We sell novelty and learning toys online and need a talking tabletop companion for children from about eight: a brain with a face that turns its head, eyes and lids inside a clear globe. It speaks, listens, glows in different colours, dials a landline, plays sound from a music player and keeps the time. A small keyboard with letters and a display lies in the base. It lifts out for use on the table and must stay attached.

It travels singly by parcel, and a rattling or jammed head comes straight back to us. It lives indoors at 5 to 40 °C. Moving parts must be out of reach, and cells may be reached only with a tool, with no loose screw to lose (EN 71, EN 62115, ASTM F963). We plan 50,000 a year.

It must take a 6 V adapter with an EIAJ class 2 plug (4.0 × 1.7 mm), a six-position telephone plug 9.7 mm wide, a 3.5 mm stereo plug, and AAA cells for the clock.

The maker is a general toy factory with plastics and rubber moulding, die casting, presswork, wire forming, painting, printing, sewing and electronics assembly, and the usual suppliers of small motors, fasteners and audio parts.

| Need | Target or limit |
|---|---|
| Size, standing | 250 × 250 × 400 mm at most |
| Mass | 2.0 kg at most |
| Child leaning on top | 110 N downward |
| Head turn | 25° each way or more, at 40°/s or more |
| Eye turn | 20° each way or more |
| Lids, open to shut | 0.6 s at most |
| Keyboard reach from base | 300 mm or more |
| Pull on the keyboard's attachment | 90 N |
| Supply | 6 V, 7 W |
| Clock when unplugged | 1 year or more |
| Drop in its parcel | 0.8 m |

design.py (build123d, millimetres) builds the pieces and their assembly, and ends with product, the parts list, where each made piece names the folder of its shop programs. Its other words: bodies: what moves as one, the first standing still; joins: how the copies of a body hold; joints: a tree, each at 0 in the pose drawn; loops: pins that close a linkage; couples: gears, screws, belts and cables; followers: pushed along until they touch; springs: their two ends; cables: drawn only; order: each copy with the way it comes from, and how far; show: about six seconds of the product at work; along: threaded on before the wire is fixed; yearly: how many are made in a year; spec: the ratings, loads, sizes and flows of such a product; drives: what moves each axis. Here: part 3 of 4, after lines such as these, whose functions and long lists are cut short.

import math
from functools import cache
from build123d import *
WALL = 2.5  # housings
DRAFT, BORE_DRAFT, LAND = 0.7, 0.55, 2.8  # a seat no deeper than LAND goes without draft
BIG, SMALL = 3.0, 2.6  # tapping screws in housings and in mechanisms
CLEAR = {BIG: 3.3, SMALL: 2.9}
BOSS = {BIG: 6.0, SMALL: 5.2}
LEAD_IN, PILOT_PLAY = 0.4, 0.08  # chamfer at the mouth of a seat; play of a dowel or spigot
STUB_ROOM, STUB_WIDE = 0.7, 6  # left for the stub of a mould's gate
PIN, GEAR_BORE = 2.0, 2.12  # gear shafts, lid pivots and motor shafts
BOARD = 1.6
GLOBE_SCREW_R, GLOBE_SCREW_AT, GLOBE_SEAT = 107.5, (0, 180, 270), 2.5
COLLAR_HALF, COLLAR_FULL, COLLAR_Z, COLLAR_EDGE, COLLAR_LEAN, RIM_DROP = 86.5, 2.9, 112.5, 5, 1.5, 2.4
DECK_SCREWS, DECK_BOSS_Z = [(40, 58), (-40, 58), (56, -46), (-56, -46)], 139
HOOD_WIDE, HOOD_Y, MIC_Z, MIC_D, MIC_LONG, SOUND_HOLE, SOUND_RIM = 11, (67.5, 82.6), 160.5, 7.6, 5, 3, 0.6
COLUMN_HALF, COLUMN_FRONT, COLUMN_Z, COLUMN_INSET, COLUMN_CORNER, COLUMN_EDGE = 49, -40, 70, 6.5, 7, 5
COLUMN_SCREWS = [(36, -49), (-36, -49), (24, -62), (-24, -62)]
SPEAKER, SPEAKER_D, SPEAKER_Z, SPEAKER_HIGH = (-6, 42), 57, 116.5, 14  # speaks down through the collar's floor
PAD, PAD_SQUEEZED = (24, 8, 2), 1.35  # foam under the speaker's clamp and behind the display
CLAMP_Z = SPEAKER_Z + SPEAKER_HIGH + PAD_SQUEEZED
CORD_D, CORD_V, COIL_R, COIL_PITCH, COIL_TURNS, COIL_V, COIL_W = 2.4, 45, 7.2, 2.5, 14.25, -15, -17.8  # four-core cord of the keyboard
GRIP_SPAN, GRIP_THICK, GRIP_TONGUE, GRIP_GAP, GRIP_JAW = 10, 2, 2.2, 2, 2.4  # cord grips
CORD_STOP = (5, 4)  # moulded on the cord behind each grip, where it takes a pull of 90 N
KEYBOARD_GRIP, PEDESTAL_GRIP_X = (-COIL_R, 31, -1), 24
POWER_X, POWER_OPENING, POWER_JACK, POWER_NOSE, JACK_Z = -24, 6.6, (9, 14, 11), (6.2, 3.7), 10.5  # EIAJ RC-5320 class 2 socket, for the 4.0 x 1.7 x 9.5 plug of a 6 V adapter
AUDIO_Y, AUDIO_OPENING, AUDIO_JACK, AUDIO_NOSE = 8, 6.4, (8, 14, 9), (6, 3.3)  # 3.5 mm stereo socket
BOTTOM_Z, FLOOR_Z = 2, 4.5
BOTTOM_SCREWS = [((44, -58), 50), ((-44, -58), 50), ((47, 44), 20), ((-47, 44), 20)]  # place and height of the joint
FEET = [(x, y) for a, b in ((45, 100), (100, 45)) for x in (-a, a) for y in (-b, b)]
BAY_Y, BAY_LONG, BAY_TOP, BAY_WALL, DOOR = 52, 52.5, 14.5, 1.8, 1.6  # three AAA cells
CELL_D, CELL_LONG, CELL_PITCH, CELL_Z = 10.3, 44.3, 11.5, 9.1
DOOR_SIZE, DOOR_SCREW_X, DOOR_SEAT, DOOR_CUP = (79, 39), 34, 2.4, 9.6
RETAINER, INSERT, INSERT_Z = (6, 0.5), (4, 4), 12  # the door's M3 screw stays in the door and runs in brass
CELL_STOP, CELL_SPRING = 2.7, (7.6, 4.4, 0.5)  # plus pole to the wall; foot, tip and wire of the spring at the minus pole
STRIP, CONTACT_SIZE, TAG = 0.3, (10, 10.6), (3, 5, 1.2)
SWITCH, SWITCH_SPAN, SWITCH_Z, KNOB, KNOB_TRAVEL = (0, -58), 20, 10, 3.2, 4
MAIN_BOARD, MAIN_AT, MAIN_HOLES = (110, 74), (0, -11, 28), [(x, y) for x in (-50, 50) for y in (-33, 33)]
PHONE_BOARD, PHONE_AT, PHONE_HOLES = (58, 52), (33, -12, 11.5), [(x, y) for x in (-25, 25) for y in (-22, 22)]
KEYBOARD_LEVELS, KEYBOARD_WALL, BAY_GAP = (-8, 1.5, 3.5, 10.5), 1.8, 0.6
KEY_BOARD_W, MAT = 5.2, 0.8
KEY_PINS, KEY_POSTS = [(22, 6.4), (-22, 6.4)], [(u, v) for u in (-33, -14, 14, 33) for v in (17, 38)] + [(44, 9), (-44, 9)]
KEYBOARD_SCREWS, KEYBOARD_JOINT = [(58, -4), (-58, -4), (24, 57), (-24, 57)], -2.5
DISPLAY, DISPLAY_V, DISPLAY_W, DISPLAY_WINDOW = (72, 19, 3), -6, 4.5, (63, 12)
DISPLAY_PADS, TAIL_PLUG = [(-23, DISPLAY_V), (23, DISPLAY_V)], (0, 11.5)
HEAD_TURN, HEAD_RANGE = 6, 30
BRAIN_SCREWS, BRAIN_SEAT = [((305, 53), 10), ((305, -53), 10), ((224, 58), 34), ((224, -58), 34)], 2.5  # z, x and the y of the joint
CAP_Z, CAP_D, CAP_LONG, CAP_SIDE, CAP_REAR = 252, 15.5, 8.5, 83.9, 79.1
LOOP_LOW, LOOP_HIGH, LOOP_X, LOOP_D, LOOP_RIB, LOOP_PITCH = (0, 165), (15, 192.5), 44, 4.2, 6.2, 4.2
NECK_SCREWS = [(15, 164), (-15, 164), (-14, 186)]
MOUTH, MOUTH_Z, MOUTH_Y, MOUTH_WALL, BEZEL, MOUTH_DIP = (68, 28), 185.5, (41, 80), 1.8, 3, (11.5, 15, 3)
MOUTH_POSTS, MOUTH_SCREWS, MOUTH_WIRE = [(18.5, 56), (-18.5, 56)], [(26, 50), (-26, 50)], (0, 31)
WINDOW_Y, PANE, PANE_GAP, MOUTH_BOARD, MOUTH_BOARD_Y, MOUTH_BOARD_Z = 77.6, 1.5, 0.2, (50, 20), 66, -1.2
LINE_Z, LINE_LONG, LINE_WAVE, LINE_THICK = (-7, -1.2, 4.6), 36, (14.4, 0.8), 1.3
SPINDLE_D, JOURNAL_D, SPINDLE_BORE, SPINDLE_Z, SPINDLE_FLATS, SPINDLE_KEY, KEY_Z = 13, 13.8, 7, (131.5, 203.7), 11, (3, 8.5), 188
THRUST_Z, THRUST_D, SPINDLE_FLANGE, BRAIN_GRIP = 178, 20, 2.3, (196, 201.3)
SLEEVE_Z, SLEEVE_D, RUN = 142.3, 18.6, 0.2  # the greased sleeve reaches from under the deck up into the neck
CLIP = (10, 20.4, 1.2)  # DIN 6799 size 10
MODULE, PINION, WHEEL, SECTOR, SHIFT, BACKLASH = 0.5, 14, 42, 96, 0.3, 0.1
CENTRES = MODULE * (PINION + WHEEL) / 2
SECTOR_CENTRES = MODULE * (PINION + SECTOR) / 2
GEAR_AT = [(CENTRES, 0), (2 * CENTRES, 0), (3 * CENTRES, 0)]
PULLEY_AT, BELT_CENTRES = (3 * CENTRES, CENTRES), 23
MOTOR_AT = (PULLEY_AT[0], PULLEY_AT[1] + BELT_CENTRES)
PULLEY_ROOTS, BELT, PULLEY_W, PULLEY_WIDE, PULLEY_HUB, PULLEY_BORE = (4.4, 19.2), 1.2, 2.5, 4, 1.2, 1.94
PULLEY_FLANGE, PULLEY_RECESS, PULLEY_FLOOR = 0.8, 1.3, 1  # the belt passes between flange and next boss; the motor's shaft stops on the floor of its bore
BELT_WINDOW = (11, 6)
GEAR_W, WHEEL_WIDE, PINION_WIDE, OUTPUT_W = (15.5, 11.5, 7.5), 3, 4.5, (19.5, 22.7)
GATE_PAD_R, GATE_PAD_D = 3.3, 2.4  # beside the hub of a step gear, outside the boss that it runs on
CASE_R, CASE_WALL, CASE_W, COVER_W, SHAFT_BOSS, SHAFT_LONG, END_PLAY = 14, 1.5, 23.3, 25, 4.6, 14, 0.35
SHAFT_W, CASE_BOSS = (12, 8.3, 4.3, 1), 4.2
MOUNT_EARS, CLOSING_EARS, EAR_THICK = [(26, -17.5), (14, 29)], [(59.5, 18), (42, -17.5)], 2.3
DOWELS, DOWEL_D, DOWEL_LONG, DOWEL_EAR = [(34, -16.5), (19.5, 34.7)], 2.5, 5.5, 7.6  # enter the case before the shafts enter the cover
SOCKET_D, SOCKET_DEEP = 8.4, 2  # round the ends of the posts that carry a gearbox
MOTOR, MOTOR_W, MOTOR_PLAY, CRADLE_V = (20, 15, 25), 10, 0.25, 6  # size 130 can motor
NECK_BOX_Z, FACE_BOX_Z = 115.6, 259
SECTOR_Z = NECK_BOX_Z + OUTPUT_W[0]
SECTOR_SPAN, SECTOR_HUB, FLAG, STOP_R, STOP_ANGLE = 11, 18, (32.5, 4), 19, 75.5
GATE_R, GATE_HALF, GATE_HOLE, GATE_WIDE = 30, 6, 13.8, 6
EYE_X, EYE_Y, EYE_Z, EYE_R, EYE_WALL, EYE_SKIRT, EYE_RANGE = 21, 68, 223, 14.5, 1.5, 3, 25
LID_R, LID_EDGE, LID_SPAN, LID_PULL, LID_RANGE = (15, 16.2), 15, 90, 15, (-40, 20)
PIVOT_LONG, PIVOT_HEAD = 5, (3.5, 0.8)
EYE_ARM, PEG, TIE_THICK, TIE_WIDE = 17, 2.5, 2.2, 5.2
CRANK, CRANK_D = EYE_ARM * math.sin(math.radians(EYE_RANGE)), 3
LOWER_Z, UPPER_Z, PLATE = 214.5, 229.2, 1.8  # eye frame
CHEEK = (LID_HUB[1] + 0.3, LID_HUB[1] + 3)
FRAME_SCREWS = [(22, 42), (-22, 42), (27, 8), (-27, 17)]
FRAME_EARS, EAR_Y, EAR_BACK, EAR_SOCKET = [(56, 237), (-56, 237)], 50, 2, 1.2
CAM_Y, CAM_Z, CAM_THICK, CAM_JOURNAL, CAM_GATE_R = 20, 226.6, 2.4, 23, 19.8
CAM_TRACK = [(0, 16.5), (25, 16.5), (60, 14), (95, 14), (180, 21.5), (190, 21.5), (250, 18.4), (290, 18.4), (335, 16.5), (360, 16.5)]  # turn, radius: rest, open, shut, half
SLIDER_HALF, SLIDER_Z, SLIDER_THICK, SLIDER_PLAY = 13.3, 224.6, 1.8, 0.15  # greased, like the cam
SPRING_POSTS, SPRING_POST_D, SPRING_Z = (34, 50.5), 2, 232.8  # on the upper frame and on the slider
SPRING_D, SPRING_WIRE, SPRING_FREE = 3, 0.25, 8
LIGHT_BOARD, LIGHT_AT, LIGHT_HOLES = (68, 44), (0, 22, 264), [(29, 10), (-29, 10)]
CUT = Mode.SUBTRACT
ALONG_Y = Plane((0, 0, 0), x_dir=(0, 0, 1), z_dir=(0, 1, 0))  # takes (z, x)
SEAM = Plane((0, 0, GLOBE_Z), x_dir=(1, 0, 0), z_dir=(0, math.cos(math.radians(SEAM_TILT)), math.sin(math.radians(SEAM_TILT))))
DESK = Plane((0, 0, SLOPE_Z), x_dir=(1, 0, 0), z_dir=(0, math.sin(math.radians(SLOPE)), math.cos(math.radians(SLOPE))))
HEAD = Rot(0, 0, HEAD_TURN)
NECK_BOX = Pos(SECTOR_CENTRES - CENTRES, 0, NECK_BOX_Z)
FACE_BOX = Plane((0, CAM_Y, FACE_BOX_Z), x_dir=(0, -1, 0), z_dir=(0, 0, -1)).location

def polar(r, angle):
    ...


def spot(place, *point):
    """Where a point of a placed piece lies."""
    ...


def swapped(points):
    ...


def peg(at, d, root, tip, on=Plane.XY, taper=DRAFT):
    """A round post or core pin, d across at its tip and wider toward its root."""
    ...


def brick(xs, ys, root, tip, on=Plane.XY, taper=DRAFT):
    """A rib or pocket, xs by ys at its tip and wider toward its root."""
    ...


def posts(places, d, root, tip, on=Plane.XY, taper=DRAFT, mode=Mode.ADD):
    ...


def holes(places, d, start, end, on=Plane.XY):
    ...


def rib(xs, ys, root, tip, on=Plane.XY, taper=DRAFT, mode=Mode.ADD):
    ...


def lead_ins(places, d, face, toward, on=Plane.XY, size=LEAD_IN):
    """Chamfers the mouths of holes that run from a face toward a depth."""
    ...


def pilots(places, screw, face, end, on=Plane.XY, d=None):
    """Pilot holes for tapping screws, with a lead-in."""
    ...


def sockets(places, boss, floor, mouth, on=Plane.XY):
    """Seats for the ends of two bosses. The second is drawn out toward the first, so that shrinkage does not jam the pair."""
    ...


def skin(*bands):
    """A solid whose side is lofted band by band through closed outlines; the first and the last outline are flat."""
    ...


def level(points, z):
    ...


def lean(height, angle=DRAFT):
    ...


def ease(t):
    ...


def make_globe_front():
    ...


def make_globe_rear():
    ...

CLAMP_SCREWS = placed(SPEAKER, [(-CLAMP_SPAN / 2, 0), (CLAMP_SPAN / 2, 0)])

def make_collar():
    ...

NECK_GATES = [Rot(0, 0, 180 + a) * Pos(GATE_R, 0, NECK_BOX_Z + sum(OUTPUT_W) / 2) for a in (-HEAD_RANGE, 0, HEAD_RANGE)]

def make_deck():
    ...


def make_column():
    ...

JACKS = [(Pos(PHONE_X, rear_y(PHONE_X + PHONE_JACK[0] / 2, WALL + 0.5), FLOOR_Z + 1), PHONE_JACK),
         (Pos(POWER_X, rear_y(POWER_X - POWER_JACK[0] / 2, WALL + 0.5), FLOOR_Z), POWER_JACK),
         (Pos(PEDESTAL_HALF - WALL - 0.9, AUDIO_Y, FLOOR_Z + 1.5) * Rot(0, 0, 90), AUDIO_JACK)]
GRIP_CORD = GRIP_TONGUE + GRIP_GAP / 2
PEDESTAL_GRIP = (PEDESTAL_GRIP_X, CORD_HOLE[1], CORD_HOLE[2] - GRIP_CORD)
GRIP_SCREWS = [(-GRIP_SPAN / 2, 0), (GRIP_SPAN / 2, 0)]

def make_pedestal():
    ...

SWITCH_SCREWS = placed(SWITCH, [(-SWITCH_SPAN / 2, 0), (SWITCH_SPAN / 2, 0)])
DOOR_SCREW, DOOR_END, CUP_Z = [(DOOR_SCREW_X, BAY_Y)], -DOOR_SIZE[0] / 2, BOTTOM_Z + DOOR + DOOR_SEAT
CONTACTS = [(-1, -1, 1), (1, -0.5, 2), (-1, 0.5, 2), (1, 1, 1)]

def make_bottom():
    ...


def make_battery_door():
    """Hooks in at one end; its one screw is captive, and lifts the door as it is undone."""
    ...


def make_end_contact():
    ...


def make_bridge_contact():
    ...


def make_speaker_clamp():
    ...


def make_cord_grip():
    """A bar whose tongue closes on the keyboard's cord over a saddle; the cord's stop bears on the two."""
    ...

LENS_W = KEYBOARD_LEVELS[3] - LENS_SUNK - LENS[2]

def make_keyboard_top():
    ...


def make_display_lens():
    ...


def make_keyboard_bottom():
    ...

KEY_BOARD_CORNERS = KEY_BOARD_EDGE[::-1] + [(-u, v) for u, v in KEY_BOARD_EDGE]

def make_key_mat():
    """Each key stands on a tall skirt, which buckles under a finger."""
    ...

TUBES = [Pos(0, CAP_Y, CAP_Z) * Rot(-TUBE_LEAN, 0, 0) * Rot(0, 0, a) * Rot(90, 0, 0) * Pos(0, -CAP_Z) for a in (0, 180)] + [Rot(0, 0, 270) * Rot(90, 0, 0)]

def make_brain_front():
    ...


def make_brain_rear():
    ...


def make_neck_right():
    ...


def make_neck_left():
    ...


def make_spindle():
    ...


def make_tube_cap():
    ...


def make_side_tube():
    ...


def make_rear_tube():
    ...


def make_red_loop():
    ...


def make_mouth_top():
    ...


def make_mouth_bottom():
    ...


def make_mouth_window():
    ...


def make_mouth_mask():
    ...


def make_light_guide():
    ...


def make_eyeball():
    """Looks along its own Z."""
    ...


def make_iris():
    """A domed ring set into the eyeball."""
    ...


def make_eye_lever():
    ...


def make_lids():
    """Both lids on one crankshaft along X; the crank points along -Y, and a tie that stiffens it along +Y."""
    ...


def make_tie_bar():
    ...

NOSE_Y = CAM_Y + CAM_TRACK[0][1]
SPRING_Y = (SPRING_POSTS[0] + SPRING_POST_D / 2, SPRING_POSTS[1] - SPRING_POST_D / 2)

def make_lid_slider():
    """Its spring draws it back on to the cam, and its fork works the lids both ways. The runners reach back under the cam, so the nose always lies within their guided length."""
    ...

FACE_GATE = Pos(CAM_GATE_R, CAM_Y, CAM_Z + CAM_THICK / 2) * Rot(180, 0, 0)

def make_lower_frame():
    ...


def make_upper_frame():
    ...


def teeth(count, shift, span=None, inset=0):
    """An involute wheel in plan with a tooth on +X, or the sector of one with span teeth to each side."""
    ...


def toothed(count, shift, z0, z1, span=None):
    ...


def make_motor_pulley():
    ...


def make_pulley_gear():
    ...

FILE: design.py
def make_step_gear():
    with BuildPart() as part:
        toothed(WHEEL, -SHIFT, 0, WHEEL_WIDE)
        posts([(0, 0)], MODULE * WHEEL - 5.6, 0, WHEEL_WIDE - 1.6, taper=2, mode=CUT)
        posts([(0, 0)], SHAFT_BOSS, WHEEL_WIDE, 0)
        posts([(GATE_PAD_R, 0)], GATE_PAD_D, WHEEL_WIDE, 0)
        toothed(PINION, SHIFT, WHEEL_WIDE, WHEEL_WIDE + PINION_WIDE)
        holes([(0, 0)], GEAR_BORE, 0, 10)
    return part.part


def make_sector():
    wide = OUTPUT_W[1] - OUTPUT_W[0]
    with BuildPart() as part:
        toothed(SECTOR, -SHIFT, 0, wide, SECTOR_SPAN)
        rib((-FLAG[0], 0), (-FLAG[1] / 2, FLAG[1] / 2), 0, wide)  # passes through the light gates
        posts([(0, 0)], SECTOR_HUB, 0, SLEEVE_Z - END_PLAY - SECTOR_Z)
        with BuildSketch():
            Circle((SPINDLE_D + PILOT_PLAY) / 2)
            Rectangle(SPINDLE_FLATS + PILOT_PLAY, 20, mode=Mode.INTERSECT)
        extrude(amount=10, mode=CUT)
        chamfer(part.faces().sort_by(Axis.Z)[-1].inner_wires()[0].edges(), LEAD_IN)
    return part.part


def cam_radius(turn):
    (a, r0), (b, r1) = next(pair for pair in zip(CAM_TRACK, CAM_TRACK[1:]) if turn <= pair[1][0])
    return r0 + (r1 - r0) * ease((turn - a) / (b - a))


def make_cam_wheel():
    """The rim works the lids and the crank pin the eyes."""
    top = FACE_BOX_Z - OUTPUT_W[0] - CAM_Z
    with BuildPart() as part:
        extrude(Face(level([polar(cam_radius(turn), 90 - turn) for turn in range(0, 360, 5)], 0)), amount=CAM_THICK, dir=(0, 0, 1))
        posts([(0, 0)], CAM_JOURNAL - 0.05, CAM_THICK, CAM_THICK + 2.2)
        posts([(0, 0)], MODULE * (WHEEL + 1.6), CAM_THICK + 2.2, top - 4, taper=3)
        add(skin([Pos(0, 0, top - 4 + rise) * teeth(WHEEL, -SHIFT, inset=lean(rise, BORE_DRAFT)).wire() for rise in (0, 4)]))
        posts([(0, 0)], MODULE * WHEEL - 4.6, top, CAM_THICK, mode=CUT)
        posts([(0, 0)], 3.6, CAM_THICK, top)
        posts([(0, 0)], PIN - 0.1, top, top + 4, taper=0)
        posts([(0, -CRANK)], CRANK_D + 0.6, 0, LOWER_Z + PLATE + TIE_THICK + 0.3 - CAM_Z)
        posts([(0, -CRANK)], CRANK_D, 0, LOWER_Z + PLATE + STUB_ROOM - CAM_Z, taper=0)  # gated at its end
    return part.part


# ================================================================ gearbox: X from the output wheel along the train, Z from the floor to the cover
SHAFTS = [*GEAR_AT, PULLEY_AT]
SHAFT_SPANS = [(w, w + WHEEL_WIDE + PINION_WIDE) for w in GEAR_W] + [(PULLEY_W, PULLEY_W + PULLEY_WIDE + PINION_WIDE)]


def case_plan(r, ears=False):
    with BuildSketch() as plan:
        Polygon(GEAR_AT[0], GEAR_AT[2], MOTOR_AT, align=None)
        offset(amount=r)
        if ears:
            with Locations(*MOUNT_EARS, *CLOSING_EARS):
                Circle(4.6)
            with Locations(*DOWELS):
                Circle(DOWEL_EAR / 2)
    return plan.sketch


def case_prism(r, w0, w1):
    """The case's outline, r from the shafts at the cover and drafted toward the floor."""
    return skin([Pos(0, 0, w) * case_plan(r - lean(CASE_W - w, 0.55)).wire() for w in (w0, w1)])


def output_gap():
    """Where the sector or the cam wheel reaches into the case."""
    return peg((CENTRES - SECTOR_CENTRES, 0), MODULE * SECTOR + 3, CASE_W, OUTPUT_W[0] - 0.3, taper=3)


def make_gear_case():
    u, v = MOTOR_AT
    with BuildPart() as part:
        add(case_prism(CASE_R, 0, CASE_W))
        posts(MOUNT_EARS + CLOSING_EARS, 9, CASE_W, CASE_W - EAR_THICK)
        posts(DOWELS, DOWEL_EAR - 0.1, CASE_W, CASE_W - EAR_THICK)
        add(case_prism(CASE_R - CASE_WALL, CASE_WALL, CASE_W), mode=CUT)
        add(output_gap(), mode=CUT)
        posts([(0, 0)], SHAFT_BOSS, OUTPUT_W[0] - 0.3, 0, taper=0.5)
        holes([(0, 0)], PIN + 0.1, OUTPUT_W[0], OUTPUT_W[0] - 0.3 - LAND)
        posts([(0, 0)], PIN + 0.3, 0, OUTPUT_W[0] - 0.3 - LAND, taper=BORE_DRAFT, mode=CUT)
        for at, seat, end in zip(SHAFTS, (*GEAR_W, PULLEY_W + PULLEY_RECESS), SHAFT_W):
            posts([at], CASE_BOSS, CASE_WALL, seat, taper=0.5)
            holes([at], PIN + 0.04, seat, end)
            lead_ins([at], PIN + 0.04, seat, end, size=0.3)
        for side in (-1, 1):  # the motor stands on two ribs, and four more close round it against the belt's pull
            rib((u + side * 6.4, u + side * 12.4), (v - 0.7, v + 0.7), CASE_WALL, MOTOR_W)
            for y in (v - CRADLE_V, v + CRADLE_V):
                add(brick((u + side * 7.2, u + side * 25), (y - 0.6, y + 0.6), CASE_WALL, CASE_W - 3, taper=0.5) & case_prism(CASE_R - CASE_WALL / 2, 0, CASE_W))
        posts([MOTOR_AT], MOTOR[0] + 0.1, CASE_W, MOTOR_W, taper=BORE_DRAFT, mode=CUT)
        lead_ins([MOTOR_AT], MOTOR[0] + 0.3, CASE_W - 3, 0, size=0.8)
        with BuildSketch():  # through this window the belt is hooked on to the motor's pulley
            with Locations((u, v - BELT_WINDOW[1] / 2)):
                SlotCenterToCenter(BELT_WINDOW[1], BELT_WINDOW[0], rotation=90)
        extrude(amount=CASE_WALL, mode=CUT)
        holes(DOWELS, DOWEL_D + PILOT_PLAY, CASE_W - EAR_THICK, CASE_W)
        holes(MOUNT_EARS + CLOSING_EARS, CLEAR[SMALL], CASE_W - EAR_THICK, CASE_W)
    return part.part


def motor_section(grow):
    with BuildSketch() as section:
        Circle(MOTOR[0] / 2 + grow)
        Rectangle(30, MOTOR[1] + 2 * grow, mode=Mode.INTERSECT)
    return section.sketch


def motor_pocket(grow, w0, w1, taper=DRAFT):
    return Pos(*MOTOR_AT) * skin([Pos(0, 0, w) * motor_section(grow + lean(w1 - w, taper)).wire() for w in (w0, w1)])


def lead_window():
    """Lets the motor's terminals pass."""
    return brick((MOTOR_AT[0] - 5, MOTOR_AT[0] + 5), (MOTOR_AT[1] + 5, MOTOR_AT[1] + 10.2), MOTOR_W + MOTOR[2] + 3, CASE_W)


def make_gear_cover():
    end = MOTOR_W + MOTOR[2] + MOTOR_PLAY
    with BuildPart() as part:
        extrude(Pos(0, 0, CASE_W) * case_plan(CASE_R, True), amount=COVER_W - CASE_W, dir=(0, 0, 1))
        holes([(CENTRES - SECTOR_CENTRES, 0)], MODULE * SECTOR + 1.8, CASE_W, COVER_W)  # sector and cam wheel pass straight into mesh
        add(motor_pocket(1.5, COVER_W, end + 1.5))
        add(motor_pocket(0.1, CASE_W, end), mode=CUT)
        add(motor_pocket(0.15, CASE_W, CASE_W + 0.8, 45), mode=CUT)
        holes([MOTOR_AT], 6.4, end, end + 2)
        add(lead_window(), mode=CUT)
        posts(SHAFTS[:1], SHAFT_BOSS - 0.3, COVER_W, SHAFT_W[0] + SHAFT_LONG + 1.3, taper=3)
        for at, (low, high), start in zip(SHAFTS, SHAFT_SPANS, SHAFT_W):  # each shaft is shut in between two blind holes
            tip = start + SHAFT_LONG + 0.3
            if high + END_PLAY < CASE_W - 0.5:
                posts([at], SHAFT_BOSS - 0.3, CASE_W, high + END_PLAY, taper=BORE_DRAFT)
                posts([at], PIN, COVER_W, tip + 1.2, taper=1, mode=CUT)
            holes([at], PIN + 0.04, high, tip)
            lead_ins([at], PIN + 0.04, min(high + END_PLAY, CASE_W), tip)
        posts(DOWELS, DOWEL_D, CASE_W, CASE_W - EAR_THICK, taper=0)
        posts(DOWELS, DOWEL_D - 2 * lean(DOWEL_LONG - EAR_THICK, 10), CASE_W - EAR_THICK, CASE_W - DOWEL_LONG, taper=10)
        posts(MOUNT_EARS, SOCKET_D, COVER_W, COVER_W + SOCKET_DEEP)  # set the centre distance of the output mesh
        add(sockets(MOUNT_EARS, BOSS[SMALL], COVER_W, COVER_W + SOCKET_DEEP), mode=CUT)
        holes(MOUNT_EARS, CLEAR[SMALL], CASE_W, COVER_W)
        posts(CLOSING_EARS, BOSS[SMALL], COVER_W, CASE_W + 7)
        pilots(CLOSING_EARS, SMALL, CASE_W, CASE_W + 7)
    return part.part


# ================================================================ circuit boards
def bare_board(size, places):
    with BuildPart() as part:
        with BuildSketch():
            Rectangle(*size)
            if places:
                with Locations(*places):
                    Circle(CLEAR[SMALL] / 2, mode=CUT)
        extrude(amount=BOARD)
    return part.part


def make_main_board():
    return bare_board(MAIN_BOARD, MAIN_HOLES)


def make_telephone_board():
    return bare_board(PHONE_BOARD, PHONE_HOLES)


def make_light_board():
    return bare_board(LIGHT_BOARD, LIGHT_HOLES)


def make_mouth_board():
    return bare_board(MOUTH_BOARD, [])


def make_key_board():
    with BuildPart() as part:
        with BuildSketch():
            Polygon(*KEY_BOARD_CORNERS, align=None)
            with Locations(*KEY_PINS):
                Circle(0.95, mode=CUT)
        extrude(amount=BOARD, dir=(0, 0, 1))
    return part.part


# ================================================================ bought parts
@cache
def make_screw(d, long):
    with BuildPart() as part:
        with BuildSketch(Plane.XZ):
            Polygon((0, -long), (0.1 * d, -long), (d / 2, 0.8 * d - long), (d / 2, 0), (0.95 * d, 0), (0.95 * d, 0.48 * d), (0.62 * d, 0.83 * d), (0, 0.83 * d), align=None)
        revolve(axis=Axis.Z)
        with BuildSketch(Plane.XY.offset(0.45 * d)):
            Rectangle(d, 0.22 * d)
            Rectangle(0.22 * d, d)
        extrude(amount=d, mode=CUT)
    return part.part


def make_pin(long):
    with BuildPart() as part:
        posts([(0, 0)], PIN, 0, long, taper=0)
        chamfer(part.edges().filter_by(GeomType.CIRCLE), 0.2)
    return part.part


def make_pivot():
    with BuildPart() as part:
        posts([(0, 0)], PIN, 0, -PIVOT_LONG, taper=0)
        chamfer(part.edges().filter_by(GeomType.CIRCLE).sort_by(Axis.Z)[0], LEAD_IN)
        posts([(0, 0)], PIVOT_HEAD[0], 0, PIVOT_HEAD[1], taper=0)
    return part.part


def make_door_screw():  # ISO 7045 M3 x 8
    with BuildPart() as part:
        with BuildSketch(Plane.XZ):
            Polygon((0, -8), (1.15, -8), (1.5, -7.65), (1.5, 0), (2.8, 0), (2.8, 1.1), (1.6, 2.4), (0, 2.4), align=None)
        revolve(axis=Axis.Z)
        with BuildSketch(Plane.XY.offset(1.2)):
            Rectangle(3, 0.7)
            Rectangle(0.7, 3)
        extrude(amount=2, mode=CUT)
    return part.part


def bush(d, bore, long):
    with BuildPart() as part:
        posts([(0, 0)], d, 0, long, taper=0)
        holes([(0, 0)], bore, 0, long)
    return part.part


def make_retainer():  # its bore of 2.6 springs into the screw's thread; drawn at the thread's size
    return bush(RETAINER[0], BIG, RETAINER[1])


def make_insert():
    return bush(INSERT[0], BIG, -INSERT[1])


def make_cord_stop():
    return bush(CORD_STOP[0], CORD_D, CORD_STOP[1])


def make_clip():
    with BuildPart() as part:
        with BuildSketch():
            Circle(CLIP[1] / 2 - 0.2)
            Circle(CLIP[0] / 2, mode=CUT)
            Polygon((0, -4.2), (0, 4.2), (-5, 4.2), (-12, 7), (-12, -7), (-5, -4.2), align=None, mode=CUT)
        extrude(amount=CLIP[2], dir=(0, 0, 1))
    return part.part


def make_motor():
    with BuildPart() as part:
        extrude(motor_section(0), amount=MOTOR[2], dir=(0, 0, 1))
        posts([(0, 0)], 6, -1.6, MOTOR[2] + 1.8, taper=0)
        for x in (-3.5, 3.5):  # terminals
            rib((x - 0.8, x + 0.8), (MOTOR[1] / 2 - 1, MOTOR[1] / 2 + 2), MOTOR[2] - 2.6, MOTOR[2] - 2.2, taper=0)
        holes([(0, 0)], PIN + 0.06, -2, MOTOR[2] + 1)
        holes([(0, 0)], 12.6, 2, 19)
    return part.part


def make_armature():
    with BuildPart() as part:
        posts([(0, 0)], PIN, PULLEY_W + PULLEY_FLOOR - MOTOR_W, MOTOR[2] + 0.8, taper=0)  # its knurl, 2.15 across, bites 0.2 into the pulley; drawn plain
        posts([(0, 0)], 12, 2.2, 18.8, taper=0)
    return part.part

def make_belt():
    with BuildPart() as part:
        for grow, mode in ((BELT, Mode.ADD), (0, CUT)):
            small, large = (d / 2 + grow for d in PULLEY_ROOTS)
            turn = math.degrees(math.asin((large - small) / BELT_CENTRES))
            (a, b), (c, d) = polar(large, turn), polar(small, turn)
            with BuildSketch():
                Circle(large)
                with Locations((0, BELT_CENTRES)):
                    Circle(small)
                Polygon((a, b), (c, BELT_CENTRES + d), (-c, BELT_CENTRES + d), (-a, b), align=None)
            extrude(amount=BELT / 2, both=True, mode=mode)
    return part.part


def make_spring():  # its hooks reach round the two posts; drawn plain
    return bush(SPRING_D, SPRING_D - 2 * SPRING_WIRE, SPRING_Y[1] - SPRING_Y[0])


def make_light_gate():
    with BuildPart() as part:
        rib((-2, 9.5), (-GATE_WIDE / 2, GATE_WIDE / 2), -GATE_HALF, GATE_HALF, taper=0)
        rib((-3, 5.5), (-4, 4), -2.5, 2.5, taper=0, mode=CUT)
        rib((9, 17), (-GATE_WIDE / 2, GATE_WIDE / 2), GATE_HALF - 2, GATE_HALF, taper=0)
        holes([(GATE_HOLE, 0)], CLEAR[SMALL], 0, GATE_HALF)
    return part.part


def make_speaker():
    with BuildPart() as part:
        with BuildSketch(Plane.XZ):
            r = SPEAKER_D / 2
            Polygon((0, 4), (7, 6), (r - 3, 1), (r - 3, 0), (r, 0), (r, 2.5), (r - 2, 2.5), (16, 8), (16, SPEAKER_HIGH), (0, SPEAKER_HIGH), align=None)
        revolve(axis=Axis.Z)
    return part.part


def make_foam_pad():
    with BuildPart() as part:
        Box(*PAD, align=(Align.CENTER, Align.CENTER, Align.MAX))
    return part.part


def make_microphone():
    with BuildPart() as part:
        posts([(0, 0)], MIC_D, 0, MIC_LONG, taper=0)
        holes([(0, 0)], 4, MIC_LONG - 0.8, MIC_LONG)
    return part.part


def make_jack(kind):
    place, (wide, deep, high) = JACKS[kind]
    with BuildPart() as part:
        rib((-wide / 2, wide / 2), (0, deep), 0, high, taper=0)
        if kind == 0:  # for a plug 9.7 wide, latch up
            rib((-4.95, 4.95), (0, 13), 3.5, 10.4, taper=0, mode=CUT)
            rib((-2.1, 2.1), (0, 13), 10, 14, taper=0, mode=CUT)
        else:  # its nose lies flush with the pedestal, so that the plug goes fully home
            axis, (d, long), bore, end = [(JACK_Z - place.position.Z, 0)], *((POWER_NOSE, 4.4, 7), (AUDIO_NOSE, 3.6, deep - 2))[kind - 1]
            posts(axis, d, 0, -long, ALONG_Y, 0)
            holes(axis, bore, -long, end, ALONG_Y)
            if kind == 1:
                posts(axis, 1.65, end, 1 - long, ALONG_Y, 0)
    return part.part


def make_switch():
    with BuildPart() as part:
        rib((-SWITCH_SPAN / 2 - 2.6, SWITCH_SPAN / 2 + 2.6), (-3, 3), 0, 0.8, taper=0)
        rib((-6.5, 6.5), (-3, 3), FLOOR_Z + 0.2 - SWITCH_Z, 3, taper=0)
        rib((-(KNOB + KNOB_TRAVEL) / 2, (KNOB + KNOB_TRAVEL) / 2), (-KNOB / 2 - 0.05, KNOB / 2 + 0.05), -SWITCH_Z, -2, taper=0, mode=CUT)
        holes([(-SWITCH_SPAN / 2, 0), (SWITCH_SPAN / 2, 0)], CLEAR[SMALL], 0, 1)
    return part.part


def make_switch_knob():
    with BuildPart() as part:
        rib((-KNOB / 2, KNOB / 2), (-KNOB / 2, KNOB / 2), 1 - SWITCH_Z, -2, taper=0)
    return part.part


def make_cell_spring():
    foot, tip, wire = CELL_SPRING
    fitted = BAY_LONG - CELL_STOP - CELL_LONG - STRIP
    with BuildPart() as part:
        with BuildSketch(Plane.XZ):
            Polygon((foot / 2 - wire, 0), (foot / 2, 0), (tip / 2, fitted), (tip / 2 - wire, fitted), align=None)
        revolve(axis=Axis.Z)
    return part.part


def make_cell():
    with BuildPart() as part:
        posts([(0, 0)], CELL_D, 0, CELL_LONG - 1.2, taper=0)
        chamfer(part.edges().filter_by(GeomType.CIRCLE), 0.45)
        posts([(0, 0)], 3.7, 1, CELL_LONG, taper=0)
    return part.part


def make_foot():
    with BuildPart() as part:
        posts([(0, 0)], 8.4, 0, -3, taper=15)
    return part.part


def make_display():
    with BuildPart() as part:
        Box(*DISPLAY, align=(Align.CENTER, Align.CENTER, Align.MIN))
    return part.part


# ================================================================ places
def meshing(angle, count, toward, mate):
    """The turn of a wheel of mate teeth that lies toward that bearing from one of count teeth."""
    return toward + 180 - (180 - (toward - angle) * count) / mate


def train(box, angle, count):
    """Places of the three step gears and the pulley gear of a gearbox, from the turn of its output wheel."""
    places = []
    for at, (low, high), toward in zip(SHAFTS, SHAFT_SPANS, (0, 0, 0, 90)):
        angle, count = meshing(angle, count, toward, PINION), WHEEL
        places.append(box * Pos(*at, low) * Rot(0, 0, angle))
    return places


def screwed(frame, places, z, down=True):
    """Places of screws whose heads bear at z."""
    return [frame * Pos(*at, z) * Rot(0 if down else 180, 0, 0) for at in places]


WORLD, BOXES = Location(), (NECK_BOX, HEAD * FACE_BOX)
NECK_TRAIN, FACE_TRAIN = train(BOXES[0], HEAD_TURN, SECTOR), train(BOXES[1], -90, WHEEL)
EYES = [HEAD * Pos(side * EYE_X, EYE_Y, EYE_Z) for side in (1, -1)]
FACING = Rot(-90, 0, 0)  # a piece's Z looks ahead
INWARD = Rot(90, 0, 0)  # a piece's Z looks back, and its Y up
MOUTH_AT, KEYBOARD = HEAD * Pos(0, 0, MOUTH_Z), DESK.location * Pos(0, BAY_GAP - 0.05, 0)
LOOPS = [HEAD * Plane((0, *LOOP_LOW), x_dir=(side, 0, 0), z_dir=Vector(side, 0, 0).cross(Vector(0, *LOOP_HIGH) - Vector(0, *LOOP_LOW))).location for side in (1, -1)]
CONTACT_AT = [Plane((end * BAY_LONG / 2, BAY_Y + middle * CELL_PITCH, BAY_TOP - CONTACT_SIZE[1]), x_dir=(0, -end, 0), z_dir=(-end, 0, 0)).location for end, middle, _ in CONTACTS]
CELL_AT = [Pos(0, BAY_Y + k * CELL_PITCH, CELL_Z) * Rot(0, 90 if k == 0 else -90, 0) for k in (-1, 0, 1)]  # Z toward the plus pole
GRIPS = [KEYBOARD * Pos(*KEYBOARD_GRIP), Pos(*PEDESTAL_GRIP) * Rot(0, 0, 90) * Rot(180, 0, 0)]  # each stop lies on its grip's +Y side
PIVOT_X = CHEEK[1] - lean(UPPER_Z - EYE_Z - PIVOT_HEAD[0] / 2, BORE_DRAFT)

if __name__ == "__main__":
    big, long_big = make_screw(BIG, 10), make_screw(BIG, 12)
    short, small = make_screw(SMALL, 6), make_screw(SMALL, 8)
    gear_case, gear_cover, step_gear, pulley_gear, motor_pulley = make_gear_case(), make_gear_cover(), make_step_gear(), make_pulley_gear(), make_motor_pulley()
    motor, armature, belt, shaft, pivot, gate = make_motor(), make_armature(), make_belt(), make_pin(SHAFT_LONG), make_pivot(), make_light_gate()
    eyeball, iris, eye_lever, guide = make_eyeball(), make_iris(), make_eye_lever(), make_light_guide()
    cap, side_tube, red_loop = make_tube_cap(), make_side_tube(), make_red_loop()
    end_contact, bridge_contact, cell, rubber_foot = make_end_contact(), make_bridge_contact(), make_cell(), make_foot()
    cell_spring, cord_grip, cord_stop, foam_pad = make_cell_spring(), make_cord_grip(), make_cord_stop(), make_foam_pad()
    assembly = Compound(children=[
        WORLD * make_pedestal(),  # Pedestal-1
        WORLD * make_bottom(),  # Bottom-1
        WORLD * make_column(),  # Column-1
        WORLD * make_collar(),  # Collar-1
        WORLD * make_deck(),  # Deck-1
        SEAM.location * make_globe_front(),  # Globe front-1
        SEAM.location * make_globe_rear(),  # Globe rear-1
        *[at * long_big for at in screwed(SEAM.location, [polar(GLOBE_SCREW_R, a) for a in GLOBE_SCREW_AT], -GLOBE_SEAT, False)],  # Globe screw
        *[at * big for at in screwed(WORLD, DECK_SCREWS, DECK_BOSS_Z - WALL, False)],  # Deck screw
        *[at * big for at in screwed(WORLD, COLUMN_SCREWS, COLLAR_Z + WALL) + screwed(WORLD, COLUMN_SCREWS, COLUMN_Z - WALL, False)],  # Column screw
        *[screwed(WORLD, [at], joint - WALL, False)[0] * big for at, joint in BOTTOM_SCREWS],  # Bottom screw
        *[Pos(*at, BOTTOM_Z + 1) * rubber_foot for at in FEET],  # Foot
        Pos(0, BAY_Y, BOTTOM_Z) * make_battery_door(),  # Battery door-1
        screwed(WORLD, DOOR_SCREW, BOTTOM_Z + DOOR_SEAT, False)[0] * make_door_screw(),  # Door screw-1
        Pos(*DOOR_SCREW[0], CUP_Z) * make_retainer(),  # Door retainer-1
        Pos(*DOOR_SCREW[0], INSERT_Z) * make_insert(),  # Door insert-1
        *[CONTACT_AT[k] * end_contact for k in (0, 3)],  # End contact
        *[CONTACT_AT[k] * bridge_contact for k in (1, 2)],  # Bridge contact
        *[at * Pos(0, 0, STRIP - BAY_LONG / 2) * cell_spring for at in CELL_AT],  # Cell spring
        *[at * Pos(0, 0, BAY_LONG / 2 - CELL_STOP - CELL_LONG) * cell for at in CELL_AT],  # Cell
        Pos(*SPEAKER, SPEAKER_Z) * make_speaker(),  # Speaker-1
        Pos(*SPEAKER, CLAMP_Z) * make_speaker_clamp(),  # Speaker clamp-1
        Pos(*SPEAKER, CLAMP_Z) * foam_pad,  # Speaker pad-1
        *[at * small for at in screwed(WORLD, CLAMP_SCREWS, CLAMP_Z + 2)],  # Clamp screw
        Pos(*SWITCH, SWITCH_Z) * make_switch(),  # Power switch-1
        Pos(SWITCH[0] + KNOB_TRAVEL / 2, SWITCH[1], SWITCH_Z) * make_switch_knob(),  # Switch knob-1
        *[at * short for at in screwed(WORLD, SWITCH_SCREWS, SWITCH_Z + 0.8)],  # Switch screw
        JACKS[0][0] * make_jack(0),  # Telephone socket-1
        JACKS[1][0] * make_jack(1),  # Power socket-1
        JACKS[2][0] * make_jack(2),  # Audio socket-1
        Pos(*MAIN_AT) * make_main_board(),  # Main board-1
        Pos(*PHONE_AT) * make_telephone_board(),  # Telephone board-1
        *[at * small for frame, places in ((Pos(*PHONE_AT), PHONE_HOLES), (Pos(*MAIN_AT), MAIN_HOLES), (HEAD * Pos(*LIGHT_AT), LIGHT_HOLES)) for at in screwed(frame, places, BOARD)],  # Board screw
        Pos(0, HOOD_Y[1] - (HOOD_WIDE - MIC_D) / 2 - 0.2 - MIC_LONG, MIC_Z) * FACING * make_microphone(),  # Microphone-1
        KEYBOARD * make_keyboard_top(),  # Keyboard top-1
        KEYBOARD * make_keyboard_bottom(),  # Keyboard bottom-1
        KEYBOARD * Pos(0, 0, KEY_BOARD_W) * make_key_mat(),  # Key mat-1
        KEYBOARD * Pos(0, 0, KEY_BOARD_W - BOARD) * make_key_board(),  # Key board-1
        KEYBOARD * Pos(0, DISPLAY_V, DISPLAY_W) * make_display(),  # Display-1
        KEYBOARD * Pos(0, DISPLAY_V, LENS_W) * make_display_lens(),  # Display lens-1
        *[KEYBOARD * Pos(*at, DISPLAY_W) * foam_pad for at in DISPLAY_PADS],  # Display pad
        *[at * small for at in screwed(KEYBOARD, KEYBOARD_SCREWS, KEYBOARD_JOINT - 1.8, False)],  # Keyboard screw
        *[at * cord_grip for at in GRIPS],  # Cord grip
        *[at * Pos(0, GRIP_JAW / 2 + 0.03, -GRIP_CORD) * FACING * cord_stop for at in GRIPS],  # Cord stop
        *[at * small for grip in GRIPS for at in screwed(grip, GRIP_SCREWS, GRIP_THICK)],  # Grip screw
        *[box * gear_case for box in BOXES],  # Gear case
        *[box * gear_cover for box in BOXES],  # Gear cover
        *[box * Pos(*MOTOR_AT, MOTOR_W) * motor for box in BOXES],  # Motor
        *[box * Pos(*MOTOR_AT, MOTOR_W) * armature for box in BOXES],  # Armature
        *[box * Pos(*MOTOR_AT, PULLEY_W) * motor_pulley for box in BOXES],  # Motor pulley
        *[box * Pos(*PULLEY_AT, PULLEY_W + PULLEY_WIDE / 2) * belt for box in BOXES],  # Belt
        *[places[3] * pulley_gear for places in (NECK_TRAIN, FACE_TRAIN)],  # Pulley gear
        *[at * step_gear for at in NECK_TRAIN[:3] + FACE_TRAIN[:3]],  # Step gear
        *[box * Pos(*at, w) * shaft for box in BOXES for at, w in zip(SHAFTS, SHAFT_W)],  # Gear shaft
        *[at * small for box in BOXES for at in screwed(box, CLOSING_EARS, CASE_W - EAR_THICK, False)],  # Case screw
        *[at * make_screw(SMALL, 10) for box in BOXES for at in screwed(box, MOUNT_EARS, CASE_W - EAR_THICK, False)],  # Gearbox screw
        *[at * gate for at in NECK_GATES + [HEAD * FACE_GATE]],  # Light gate
        *[screwed(at, [(GATE_HOLE, 0)], GATE_HALF - 2, False)[0] * small for at in NECK_GATES + [HEAD * FACE_GATE]],  # Gate screw
        HEAD * make_spindle(),  # Spindle-1
        HEAD * Pos(0, 0, SECTOR_Z) * make_sector(),  # Sector-1
        HEAD * Pos(0, 0, SECTOR_Z - CLIP[2]) * Rot(0, 0, 90) * make_clip(),  # Spindle clip-1
        HEAD * make_neck_right(),  # Neck right-1
        HEAD * make_neck_left(),  # Neck left-1
        *[at * small for at in screwed(HEAD * Plane.YZ.location, NECK_SCREWS, -2, False)],  # Neck screw
        HEAD * make_brain_front(),  # Brain front-1
        HEAD * make_brain_rear(),  # Brain rear-1
        *[screwed(HEAD * ALONG_Y.location, [at], joint - BRAIN_SEAT, False)[0] * big for at, joint in BRAIN_SCREWS],  # Brain screw
        *[HEAD * at * side_tube for at in TUBES[:2]],  # Side tube
        HEAD * TUBES[2] * make_rear_tube(),  # Rear tube-1
        *[HEAD * at * Pos(seat, CAP_Z) * Rot(0, 90, 0) * cap for at, seat in zip(TUBES, (CAP_SIDE, CAP_SIDE, CAP_REAR))],  # Tube cap
        *[at * red_loop for at in LOOPS],  # Red loop
        MOUTH_AT * make_mouth_top(),  # Mouth top-1
        MOUTH_AT * make_mouth_bottom(),  # Mouth bottom-1
        MOUTH_AT * Pos(0, WINDOW_Y, 0) * INWARD * make_mouth_window(),  # Mouth window-1
        MOUTH_AT * Pos(0, WINDOW_Y - PANE, 0) * INWARD * make_mouth_mask(),  # Mouth mask-1
        *[MOUTH_AT * Pos(0, WINDOW_Y - PANE, z) * INWARD * guide for z in LINE_Z],  # Light guide
        MOUTH_AT * Pos(0, MOUTH_BOARD_Y, MOUTH_BOARD_Z) * FACING * make_mouth_board(),  # Mouth board-1
        *[at * make_screw(SMALL, 16) for at in screwed(MOUTH_AT, MOUTH_POSTS, MOUTH[1] / 2 - MOUTH_WALL, False)],  # Mouth post screw
        *[at * small for at in screwed(MOUTH_AT, MOUTH_SCREWS, -2, False)],  # Mouth screw
        HEAD * make_lower_frame(),  # Lower frame-1
        HEAD * make_upper_frame(),  # Upper frame-1
        *[at * small for at in screwed(HEAD, FRAME_SCREWS, UPPER_Z + PLATE)],  # Frame screw
        *[at * big for at in screwed(HEAD * ALONG_Y.location, swapped(FRAME_EARS), EAR_Y - EAR_BACK - 0.05, False)],  # Ear screw
        *[at * eye_lever for at in EYES],  # Eye lever
        *[at * FACING * eyeball for at in EYES],  # Eyeball
        *[at * FACING * iris for at in EYES],  # Iris
        HEAD * Pos(0, EYE_Y - EYE_ARM, LOWER_Z + PLATE + 0.05) * make_tie_bar(),  # Tie bar-1
        HEAD * Pos(0, EYE_Y, EYE_Z) * Rot(LID_PULL - 90, 0, 0) * make_lids(),  # Lids-1
        *[HEAD * Pos(side * PIVOT_X, EYE_Y, EYE_Z) * Rot(0, side * 90, 0) * pivot for side in (1, -1)],  # Lid pivot
        HEAD * Pos(0, 0, SLIDER_Z) * make_lid_slider(),  # Lid slider-1
        HEAD * Pos(0, SPRING_Y[0], SPRING_Z) * FACING * make_spring(),  # Lid spring-1
        HEAD * Pos(0, CAM_Y, CAM_Z) * make_cam_wheel(),  # Cam wheel-1
        HEAD * Pos(*LIGHT_AT) * make_light_board(),  # Light board-1
    ])


# ================================================================ product
WHITE, MILKY, NATURAL, BLUE = "#f1f1ee plastic", "#d9dcd8 plastic", "#efe9d6 plastic", "#10287e plastic"
OPAQUE = "black plastic"  # for what passes a light gate: natural acetal lets infrared through
POM = "acetal (POM)"
MADE = {
    "Pedestal": ("ABS", WHITE), "Bottom": ("ABS", "#33332f plastic"), "Column": ("ABS", WHITE), "Collar": ("ABS", WHITE), "Deck": ("ABS", "#e2e1dc plastic"),
    "Globe front": ("PC", "clear"), "Globe rear": ("PC", "clear"), "Battery door": ("ABS", "#33332f plastic"), "Speaker clamp": ("ABS", NATURAL), "Cord grip": ("ABS", NATURAL),
    "End contact": ("phosphor bronze", "nickel"), "Bridge contact": ("phosphor bronze", "nickel"),
    "Keyboard top": ("ABS", "#b4b6b9 paint"), "Keyboard bottom": ("ABS", "#26272a plastic"), "Key mat": ("silicone", "black rubber"), "Display lens": ("PC", "clear"),
    "Gear case": ("ABS", NATURAL), "Gear cover": ("ABS", NATURAL), "Motor pulley": (POM, WHITE), "Pulley gear": ("PA6", NATURAL), "Step gear": (POM, WHITE),
    "Spindle": (POM, WHITE), "Sector": (POM, OPAQUE), "Neck right": ("ABS", WHITE), "Neck left": ("ABS", WHITE), "Brain front": ("ABS", MILKY), "Brain rear": ("ABS", MILKY),
    "Side tube": ("PVC", BLUE), "Rear tube": ("PVC", BLUE), "Tube cap": ("PVC", BLUE), "Red loop": ("PVC", "#c81e2e plastic"),
    "Mouth top": ("ABS", WHITE), "Mouth bottom": ("ABS", WHITE), "Mouth window": ("PC", "#202230 clear"), "Mouth mask": ("ABS", "black plastic"), "Light guide": ("acrylic", "#e8f2ee plastic"),
    "Lower frame": ("ABS", NATURAL), "Upper frame": ("ABS", NATURAL), "Eye lever": ("ABS", "black plastic"), "Eyeball": ("ABS", WHITE), "Iris": ("acrylic", "#1f7fb8 plastic"),
    "Tie bar": (POM, WHITE), "Lids": ("ABS", "#b9b8b4 paint"), "Lid slider": ("ABS", NATURAL), "Cam wheel": (POM, OPAQUE), "Lid spring": ("spring steel", "steel"),
    **{name: ("FR4", "green plastic") for name in ("Main board", "Telephone board", "Light board", "Mouth board", "Key board")}}
SCREWS = {"3x12": ["Globe"], "3x10": ["Deck", "Column", "Bottom", "Brain", "Ear"], "2.6x6": ["Switch"], "2.6x10": ["Gearbox"], "2.6x16": ["Mouth post"],
          "2.6x8": ["Clamp", "Board", "Grip", "Keyboard", "Case", "Gate", "Neck", "Mouth", "Frame"]}
MOTOR_NAME = "brushed DC motor size 130, 6 V 0.2 A, 9000 rpm at 0.4 mN m, with knurled shaft and suppression capacitor"
SWITCH_NAME = "slide switch 30 V 2 A with mounting ears"
BOUGHT = {
    **{f"{name} screw": {"bought": f"TAPPING {size}"} for size, names in SCREWS.items() for name in names},
    "Foot": {"bought": "FOOT 10x3"}, "Cell": {"bought": "CELL AAA"}, "Spindle clip": {"bought": "DIN6799 10"}, "Gear shaft": {"bought": "ISO2338 2x14"},
    "Door screw": {"bought": "ISO7045 M3x8"}, "Door insert": {"bought": "INSERT M3x4"},
    "Door retainer": {"bought": "nylon retaining washer for M3, 6 x 0.5", "material": "PA6", "finish": NATURAL, "grams": 0.02},
    "Cord stop": {"bought": "stop 5 x 4, moulded on the coiled cord", "material": "PVC", "finish": "black plastic", "grams": 0.1},
    "Lid pivot": {"bought": "headed hinge pin 2 x 5, knurled 2.17 across for 2 under the head", "material": "steel", "finish": "steel", "grams": 0.2},  # the knurl bites 0.2 into the frame; drawn plain
    "Cell spring": {"bought": "conical battery spring for AAA, nickel-plated, 8 long when free, 0.9 N/mm", "material": "spring steel", "finish": "nickel", "grams": 0.1},
    "Motor": {"bought": MOTOR_NAME, "material": "steel", "finish": "zinc steel", "grams": 12}, "Armature": {"bought": MOTOR_NAME, "material": "steel", "finish": "steel", "grams": 6},
    "Belt": {"bought": "square drive belt 1.2 x 1.2, 25.5 inside when free", "material": "rubber", "finish": "black rubber", "grams": 0.2},
    "Light gate": {"bought": "slotted light gate, 5 mm gap, 3.3 V, with leads", "material": "PC", "finish": "black plastic", "grams": 1.5},
    "Speaker": {"bought": "loudspeaker 57 mm, 8 ohm 1 W", "material": "steel", "finish": "zinc steel", "grams": 48},
    **{name: {"bought": "self-adhesive foam tape 24 x 8 x 2", "material": "foam", "finish": "black foam", "grams": 0.1} for name in ("Speaker pad", "Display pad")},
    "Microphone": {"bought": "electret microphone 6 mm in rubber boot, with leads", "material": "rubber", "finish": "grey rubber", "grams": 0.5},
    "Power switch": {"bought": SWITCH_NAME, "material": "PA6", "finish": "black plastic", "grams": 2}, "Switch knob": {"bought": SWITCH_NAME, "material": "PA6", "finish": "black plastic", "grams": 0.1},
    "Telephone socket": {"bought": "modular telephone socket 6P2C with leads", "material": "ABS", "finish": "black plastic", "grams": 4},
    "Power socket": {"bought": "DC socket EIAJ class 2, 4.0 x 1.7, 2 A", "material": "PA6", "finish": "black plastic", "grams": 2},
    "Audio socket": {"bought": "stereo socket 3.5 mm", "material": "PA6", "finish": "black plastic", "grams": 1},
    "Display": {"bought": "liquid crystal display 128 x 32, chip on glass, with flexible tail, 3.3 V", "material": "glass", "finish": "#8d9484 plastic", "grams": 10}}
PIECES = {**{name: {"folder": name.lower().replace(" ", "_"), "material": material, "finish": finish} for name, (material, finish) in MADE.items()}, **BOUGHT}
for name in ("End contact", "Bridge contact"):
    PIECES[name]["flexible"] = True


def copies(name, *numbers):
    return [f"{name}-{n}" for n in numbers or (1,)]


def ones(*names):
    return [f"{name}-1" for name in names]


def way(place, *direction):
    return [round(a - b, 5) for a, b in zip(spot(place, *direction), spot(place, 0, 0, 0))]


UP, DOWN = [0, 0, 1], [0, 0, -1]
AHEAD, BEHIND, RIGHT, LEFT = way(HEAD, 0, 1, 0), way(HEAD, 0, -1, 0), way(HEAD, 1, 0, 0), way(HEAD, -1, 0, 0)
BODIES = {
    "stand": ones("Pedestal"),
    "head": ones("Spindle", "Sector", "Spindle clip", "Neck right", "Neck left", "Brain front", "Brain rear", "Rear tube", "Mouth top", "Mouth bottom", "Mouth window", "Mouth mask", "Mouth board",
                 "Lower frame", "Upper frame", "Lid spring", "Light board")
    + [copy for name, numbers in {
        "Neck screw": (1, 2, 3), "Brain screw": (1, 2, 3, 4), "Side tube": (1, 2), "Tube cap": (1, 2, 3), "Red loop": (1, 2), "Light guide": (1, 2, 3), "Mouth post screw": (1, 2), "Mouth screw": (1, 2),
        "Frame screw": (1, 2, 3, 4), "Ear screw": (1, 2), "Lid pivot": (1, 2), "Board screw": (9, 10), "Gear case": (2,), "Gear cover": (2,), "Motor": (2,), "Belt": (2,), "Gear shaft": (5, 6, 7, 8),
        "Case screw": (3, 4), "Gearbox screw": (3, 4), "Light gate": (4,), "Gate screw": (4,)}.items() for copy in copies(name, *numbers)],
    "face cam": ones("Cam wheel"), "tie bar": ones("Tie bar"), "lids": ones("Lids"), "lid slider": ones("Lid slider"), "switch knob": ones("Switch knob"),
    **{f"{side} eye": [f"{name}-{n}" for name in ("Eye lever", "Eyeball", "Iris")] for n, side in ((1, "right"), (2, "left"))}}
LID_TRAVEL = [CAM_TRACK[k][1] - CAM_TRACK[0][1] for k in (2, 4)]
JOINTS = [
    {"name": "head turn", "type": "hinge", "on": "stand", "moves": "head", "at": [0, 0, THRUST_Z], "axis": UP, "range": [-HEAD_RANGE - HEAD_TURN, HEAD_RANGE - HEAD_TURN]},
    {"name": "face cam", "type": "hinge", "on": "head", "moves": "face cam", "at": spot(HEAD, 0, CAM_Y, UPPER_Z), "axis": UP},
    {"name": "right eye", "type": "hinge", "on": "head", "moves": "right eye", "at": spot(EYES[0], 0, 0, 0), "axis": UP, "range": [-EYE_RANGE, EYE_RANGE]},
    {"name": "left eye", "type": "hinge", "on": "head", "moves": "left eye", "at": spot(EYES[1], 0, 0, 0), "axis": UP, "range": [-EYE_RANGE, EYE_RANGE]},
    {"name": "tie bar", "type": "hinge", "on": "right eye", "moves": "tie bar", "at": spot(HEAD, EYE_X, EYE_Y - EYE_ARM, LOWER_Z + PLATE + 1), "axis": UP},
    {"name": "lid slider", "type": "slide", "on": "head", "moves": "lid slider", "at": spot(HEAD, 0, NOSE_Y + 2, SLIDER_Z + 1), "axis": AHEAD, "range": LID_TRAVEL},
    {"name": "lids", "type": "hinge", "on": "head", "moves": "lids", "at": spot(HEAD, 0, EYE_Y, EYE_Z), "axis": RIGHT, "range": list(LID_RANGE)},
    {"name": "power switch", "type": "slide", "on": "stand", "moves": "switch knob", "at": [*SWITCH, FLOOR_Z], "axis": [-1, 0, 0], "range": [0, KNOB_TRAVEL], "holds_by": ones("Power switch", "Switch knob")}]
# The lids' crank swings about the upright, so it runs in the slider's fork like one tooth in a rack, true to the ratio within the fork's play
COUPLES = [{"follows": "lids", "drive": "lid slider", "ratio": LID_RANGE[0] / LID_TRAVEL[1], "between": ["Lids-1", "Lid slider-1"]}]
JOINS, GEARBOX_STEPS = [], []


def put(what, source=None, travel=20):
    what = [what] if isinstance(what, str) else what
    return {"put": what, "from": source, "travel": travel} if source else {"put": what}


def group(name, *steps):
    return {"group": name, "steps": list(steps)}


for n, (name, carrier, output, wheel, count) in enumerate((("neck", "stand", "head turn", "Sector-1", SECTOR), ("face", "head", "face cam", "Cam wheel-1", WHEEL)), 1):
    box, top, under = BOXES[n - 1], (UP, DOWN)[n - 1], (DOWN, UP)[n - 1]
    gears = copies("Step gear", 3 * n - 2, 3 * n - 1, 3 * n) + copies("Pulley gear", n)
    shafts = copies("Gear shaft", *range(4 * n - 3, 4 * n + 1))
    for joint, gear, at, (low, high) in zip([f"{name} gear {k}" for k in (3, 2, 1)] + [f"{name} pulley"], gears, SHAFTS, SHAFT_SPANS):
        BODIES[joint] = [gear]
        JOINTS.append({"name": joint, "type": "hinge", "on": carrier, "moves": joint, "at": spot(box, *at, (low + high) / 2), "axis": UP})
        COUPLES.append({"follows": joint, "drive": output, "ratio": -count / PINION, "between": [gear, wheel]})
        output, wheel, count = joint, gear, WHEEL
    BODIES[f"{name} motor"] = [f"Armature-{n}", f"Motor pulley-{n}"]
    JOINTS.append({"name": f"{name} motor", "type": "hinge", "on": carrier, "moves": f"{name} motor", "at": spot(box, *MOTOR_AT, MOTOR_W), "axis": UP})
    COUPLES.append({"follows": f"{name} motor", "drive": output, "between": [f"Motor pulley-{n}", wheel], "belt": f"Belt-{n}"})
    JOINS += [[f"Motor pulley-{n}", f"Armature-{n}", "press"]]
    GEARBOX_STEPS += [
        group(f"{name} motor", put([f"Motor-{n}", f"Armature-{n}"]), put(f"Motor pulley-{n}", under)),
        # The endless belt is dropped slack round the large pulley before the gears go in; once the box is shut it is hooked on to the motor's pulley through the window, stretched by 6%
        group(f"{name} gearbox", put(f"Gear case-{n}"), put(shafts, top, 30), put(gears[3], top, 30), put(f"@{name} motor", top, 30), *[put(gear, top, 30) for gear in gears[2::-1]],
              put(f"Gear cover-{n}", top, 30), put(copies("Case screw", 2 * n - 1, 2 * n), under, 30), {"put": [f"Belt-{n}"], "in_place": "wound"})]

SPRUNG = ["Bridge contact-1", "Bridge contact-2", "End contact-2"]
JOINS += [
    *[[f"Eyeball-{n}", other, "glue"] for n in (1, 2) for other in (f"Eye lever-{n}", f"Iris-{n}")],
    *[[f"Lid pivot-{n}", "Upper frame-1", "press"] for n in (1, 2)],
    *[[f"Tube cap-{n}", tube, "glue"] for n, tube in enumerate(("Side tube-1", "Side tube-2", "Rear tube-1"), 1)],
    ["Side tube-1", "Brain front-1", "glue"], ["Side tube-2", "Brain front-1", "glue"], ["Rear tube-1", "Brain rear-1", "glue"],
    ["Red loop-1", "Neck right-1", "glue"], ["Red loop-2", "Neck left-1", "glue"],
    ["Spindle clip-1", "Spindle-1", "snap"], ["Microphone-1", "Deck-1", "glue"], ["Speaker pad-1", "Speaker clamp-1", "glue"],
    ["Door insert-1", "Bottom-1", "press"], ["Display lens-1", "Keyboard top-1", "glue"], *[[pad, "Display-1", "glue"] for pad in copies("Display pad", 1, 2)],
    ["Keyboard bottom-1", "Pedestal-1", "rests"],  # for typing and reading it is lifted out of the bay on its coiled cord
    *[[f"Cell spring-{n}", plate, "solder"] for n, plate in enumerate(SPRUNG, 1)],
    *[[plate, "Bottom-1", "glue"] for plate in ["End contact-1", *SPRUNG]],  # a dab in each slot keeps them in while the door is off
    *[[foot, "Bottom-1", "glue"] for foot in copies("Foot", *range(1, 9))]]

# For repairs: the door gives the cells and the bottom the boards. The column's lower screws free the collar, and the deck's screws the globe and the neck's gearbox.
SEAM_WAY, DESK_WAY = way(SEAM.location, 0, 0, 1), way(KEYBOARD, 0, 0, 1)
ORDER = [
    *GEARBOX_STEPS,
    *[group(f"eye {n}", put(f"Eyeball-{n}"), put(f"Iris-{n}", AHEAD)) for n in (1, 2)],
    group("eye drive", put("Lower frame-1"), put("Tie bar-1", UP), put(copies("Eye lever", 1, 2), UP), put("Lid slider-1", UP), put("Cam wheel-1", UP), put("Light gate-4", UP), put("Gate screw-4", UP),
          put("Upper frame-1", UP, 30), put(copies("Frame screw", 1, 2, 3, 4), UP), put("Lid spring-1", UP), put("@eye 1", AHEAD), put("@eye 2", AHEAD),
          {"put": ["Lids-1"], "path": [[0, 0, 3.6], way(HEAD, 0, 30, 0)]}, put("Lid pivot-1", RIGHT), put("Lid pivot-2", LEFT), put("@face gearbox", UP, 50), put(copies("Gearbox screw", 3, 4), UP, 35), put("Light board-1", UP), put(copies("Board screw", 9, 10), UP)),
    *[group(f"tube {n}", put(tube), put(f"Tube cap-{n}", way(HEAD * TUBES[n - 1], -1, 0, 0))) for n, tube in enumerate(("Side tube-1", "Side tube-2", "Rear tube-1"), 1)],
    group("mouth lamps", put("Mouth mask-1"), put(copies("Light guide", 1, 2, 3), AHEAD), put("Mouth window-1", AHEAD), put("Mouth board-1", BEHIND)),
    group("head", put("Brain front-1"), put("@eye drive", BEHIND, 100), put(copies("Ear screw", 1, 2), BEHIND, 100),
          put("Mouth top-1", DOWN), put(copies("Mouth post screw", 1, 2), DOWN, 30), put("@mouth lamps", DOWN), put("Mouth bottom-1", DOWN), put(copies("Mouth screw", 1, 2), DOWN),
          put("Spindle-1", BEHIND, 60), put("Brain rear-1", BEHIND, 80), put(copies("Brain screw", 1, 2, 3, 4), BEHIND, 120),
          put("Neck right-1", RIGHT, 60), put("Neck left-1", LEFT, 60), put(copies("Neck screw", 1, 2, 3), LEFT, 40),
          *[put(f"@tube {n}", way(HEAD * TUBES[n - 1], 1, 0, 0)) for n in (1, 2, 3)], put("Red loop-1", RIGHT), put("Red loop-2", LEFT)),
    group("globe", put("Deck-1"), put("Microphone-1", DOWN), put("@head", UP, 55), put("Sector-1", DOWN), put("Spindle clip-1", way(HEAD, 0, 1, 0)),
          *[put(f"Light gate-{n}", way(gate, 1, 0, 0), 12) for n, gate in enumerate(NECK_GATES, 1)], put(copies("Gate screw", 1, 2, 3), DOWN),
          put("@neck gearbox", DOWN, 45), put(copies("Gearbox screw", 1, 2), DOWN, 35),
          put("Globe rear-1", [-v for v in SEAM_WAY], 130), put("Globe front-1", SEAM_WAY, 130), put(copies("Globe screw", 1, 2, 3), [-v for v in SEAM_WAY], 50)),
    *[group(f"contact {n}", put(plate), put(f"Cell spring-{n}", way(CELL_AT[n - 1], 0, 0, 1))) for n, plate in enumerate(SPRUNG, 1)],
    group("bottom", put("Bottom-1"), put("Door insert-1", UP), put("End contact-1", DOWN), *[put(f"@contact {n}", DOWN) for n in (1, 2, 3)],
          put(ones("Power switch", "Switch knob"), UP), put(copies("Switch screw", 1, 2), UP), put(ones("Telephone socket", "Power socket", "Audio socket"), UP),
          put("Telephone board-1", UP, 30), put(copies("Board screw", 1, 2, 3, 4), UP), put("Main board-1", UP), put(copies("Board screw", 5, 6, 7, 8), UP)),
    group("keyboard tub", put("Keyboard bottom-1"), put("Cord stop-1", DESK_WAY), put("Cord grip-1", DESK_WAY), put(copies("Grip screw", 1, 2), DESK_WAY)),
    group("keyboard", put("Keyboard top-1"), put("Display lens-1", DESK_WAY),
          *[put(name, [-v for v in DESK_WAY]) for name in [*ones("Key mat", "Key board", "Display"), copies("Display pad", 1, 2), "@keyboard tub", copies("Keyboard screw", 1, 2, 3, 4)]]),
    group("speaker clamp", put("Speaker clamp-1"), put("Speaker pad-1", DOWN)),
    put("Collar-1"), put("Column-1", DOWN), put(copies("Column screw", 1, 2, 3, 4), UP, 40),
    put("Speaker-1", UP, 40), put("@speaker clamp", UP), put(copies("Clamp screw", 1, 2), UP), put("@globe", UP, 60), put(copies("Deck screw", 1, 2, 3, 4), DOWN, 40),

    put("Pedestal-1", DOWN, 50), put(copies("Column screw", 5, 6, 7, 8), DOWN, 70), put("Cord stop-2", DOWN, 50), put("Cord grip-2", DOWN, 50), put(copies("Grip screw", 3, 4), DOWN, 55),
    put("@bottom", DOWN, 60), put(copies("Bottom screw", 1, 2, 3, 4), DOWN, 60), put(copies("Foot", *range(1, 9)), DOWN),
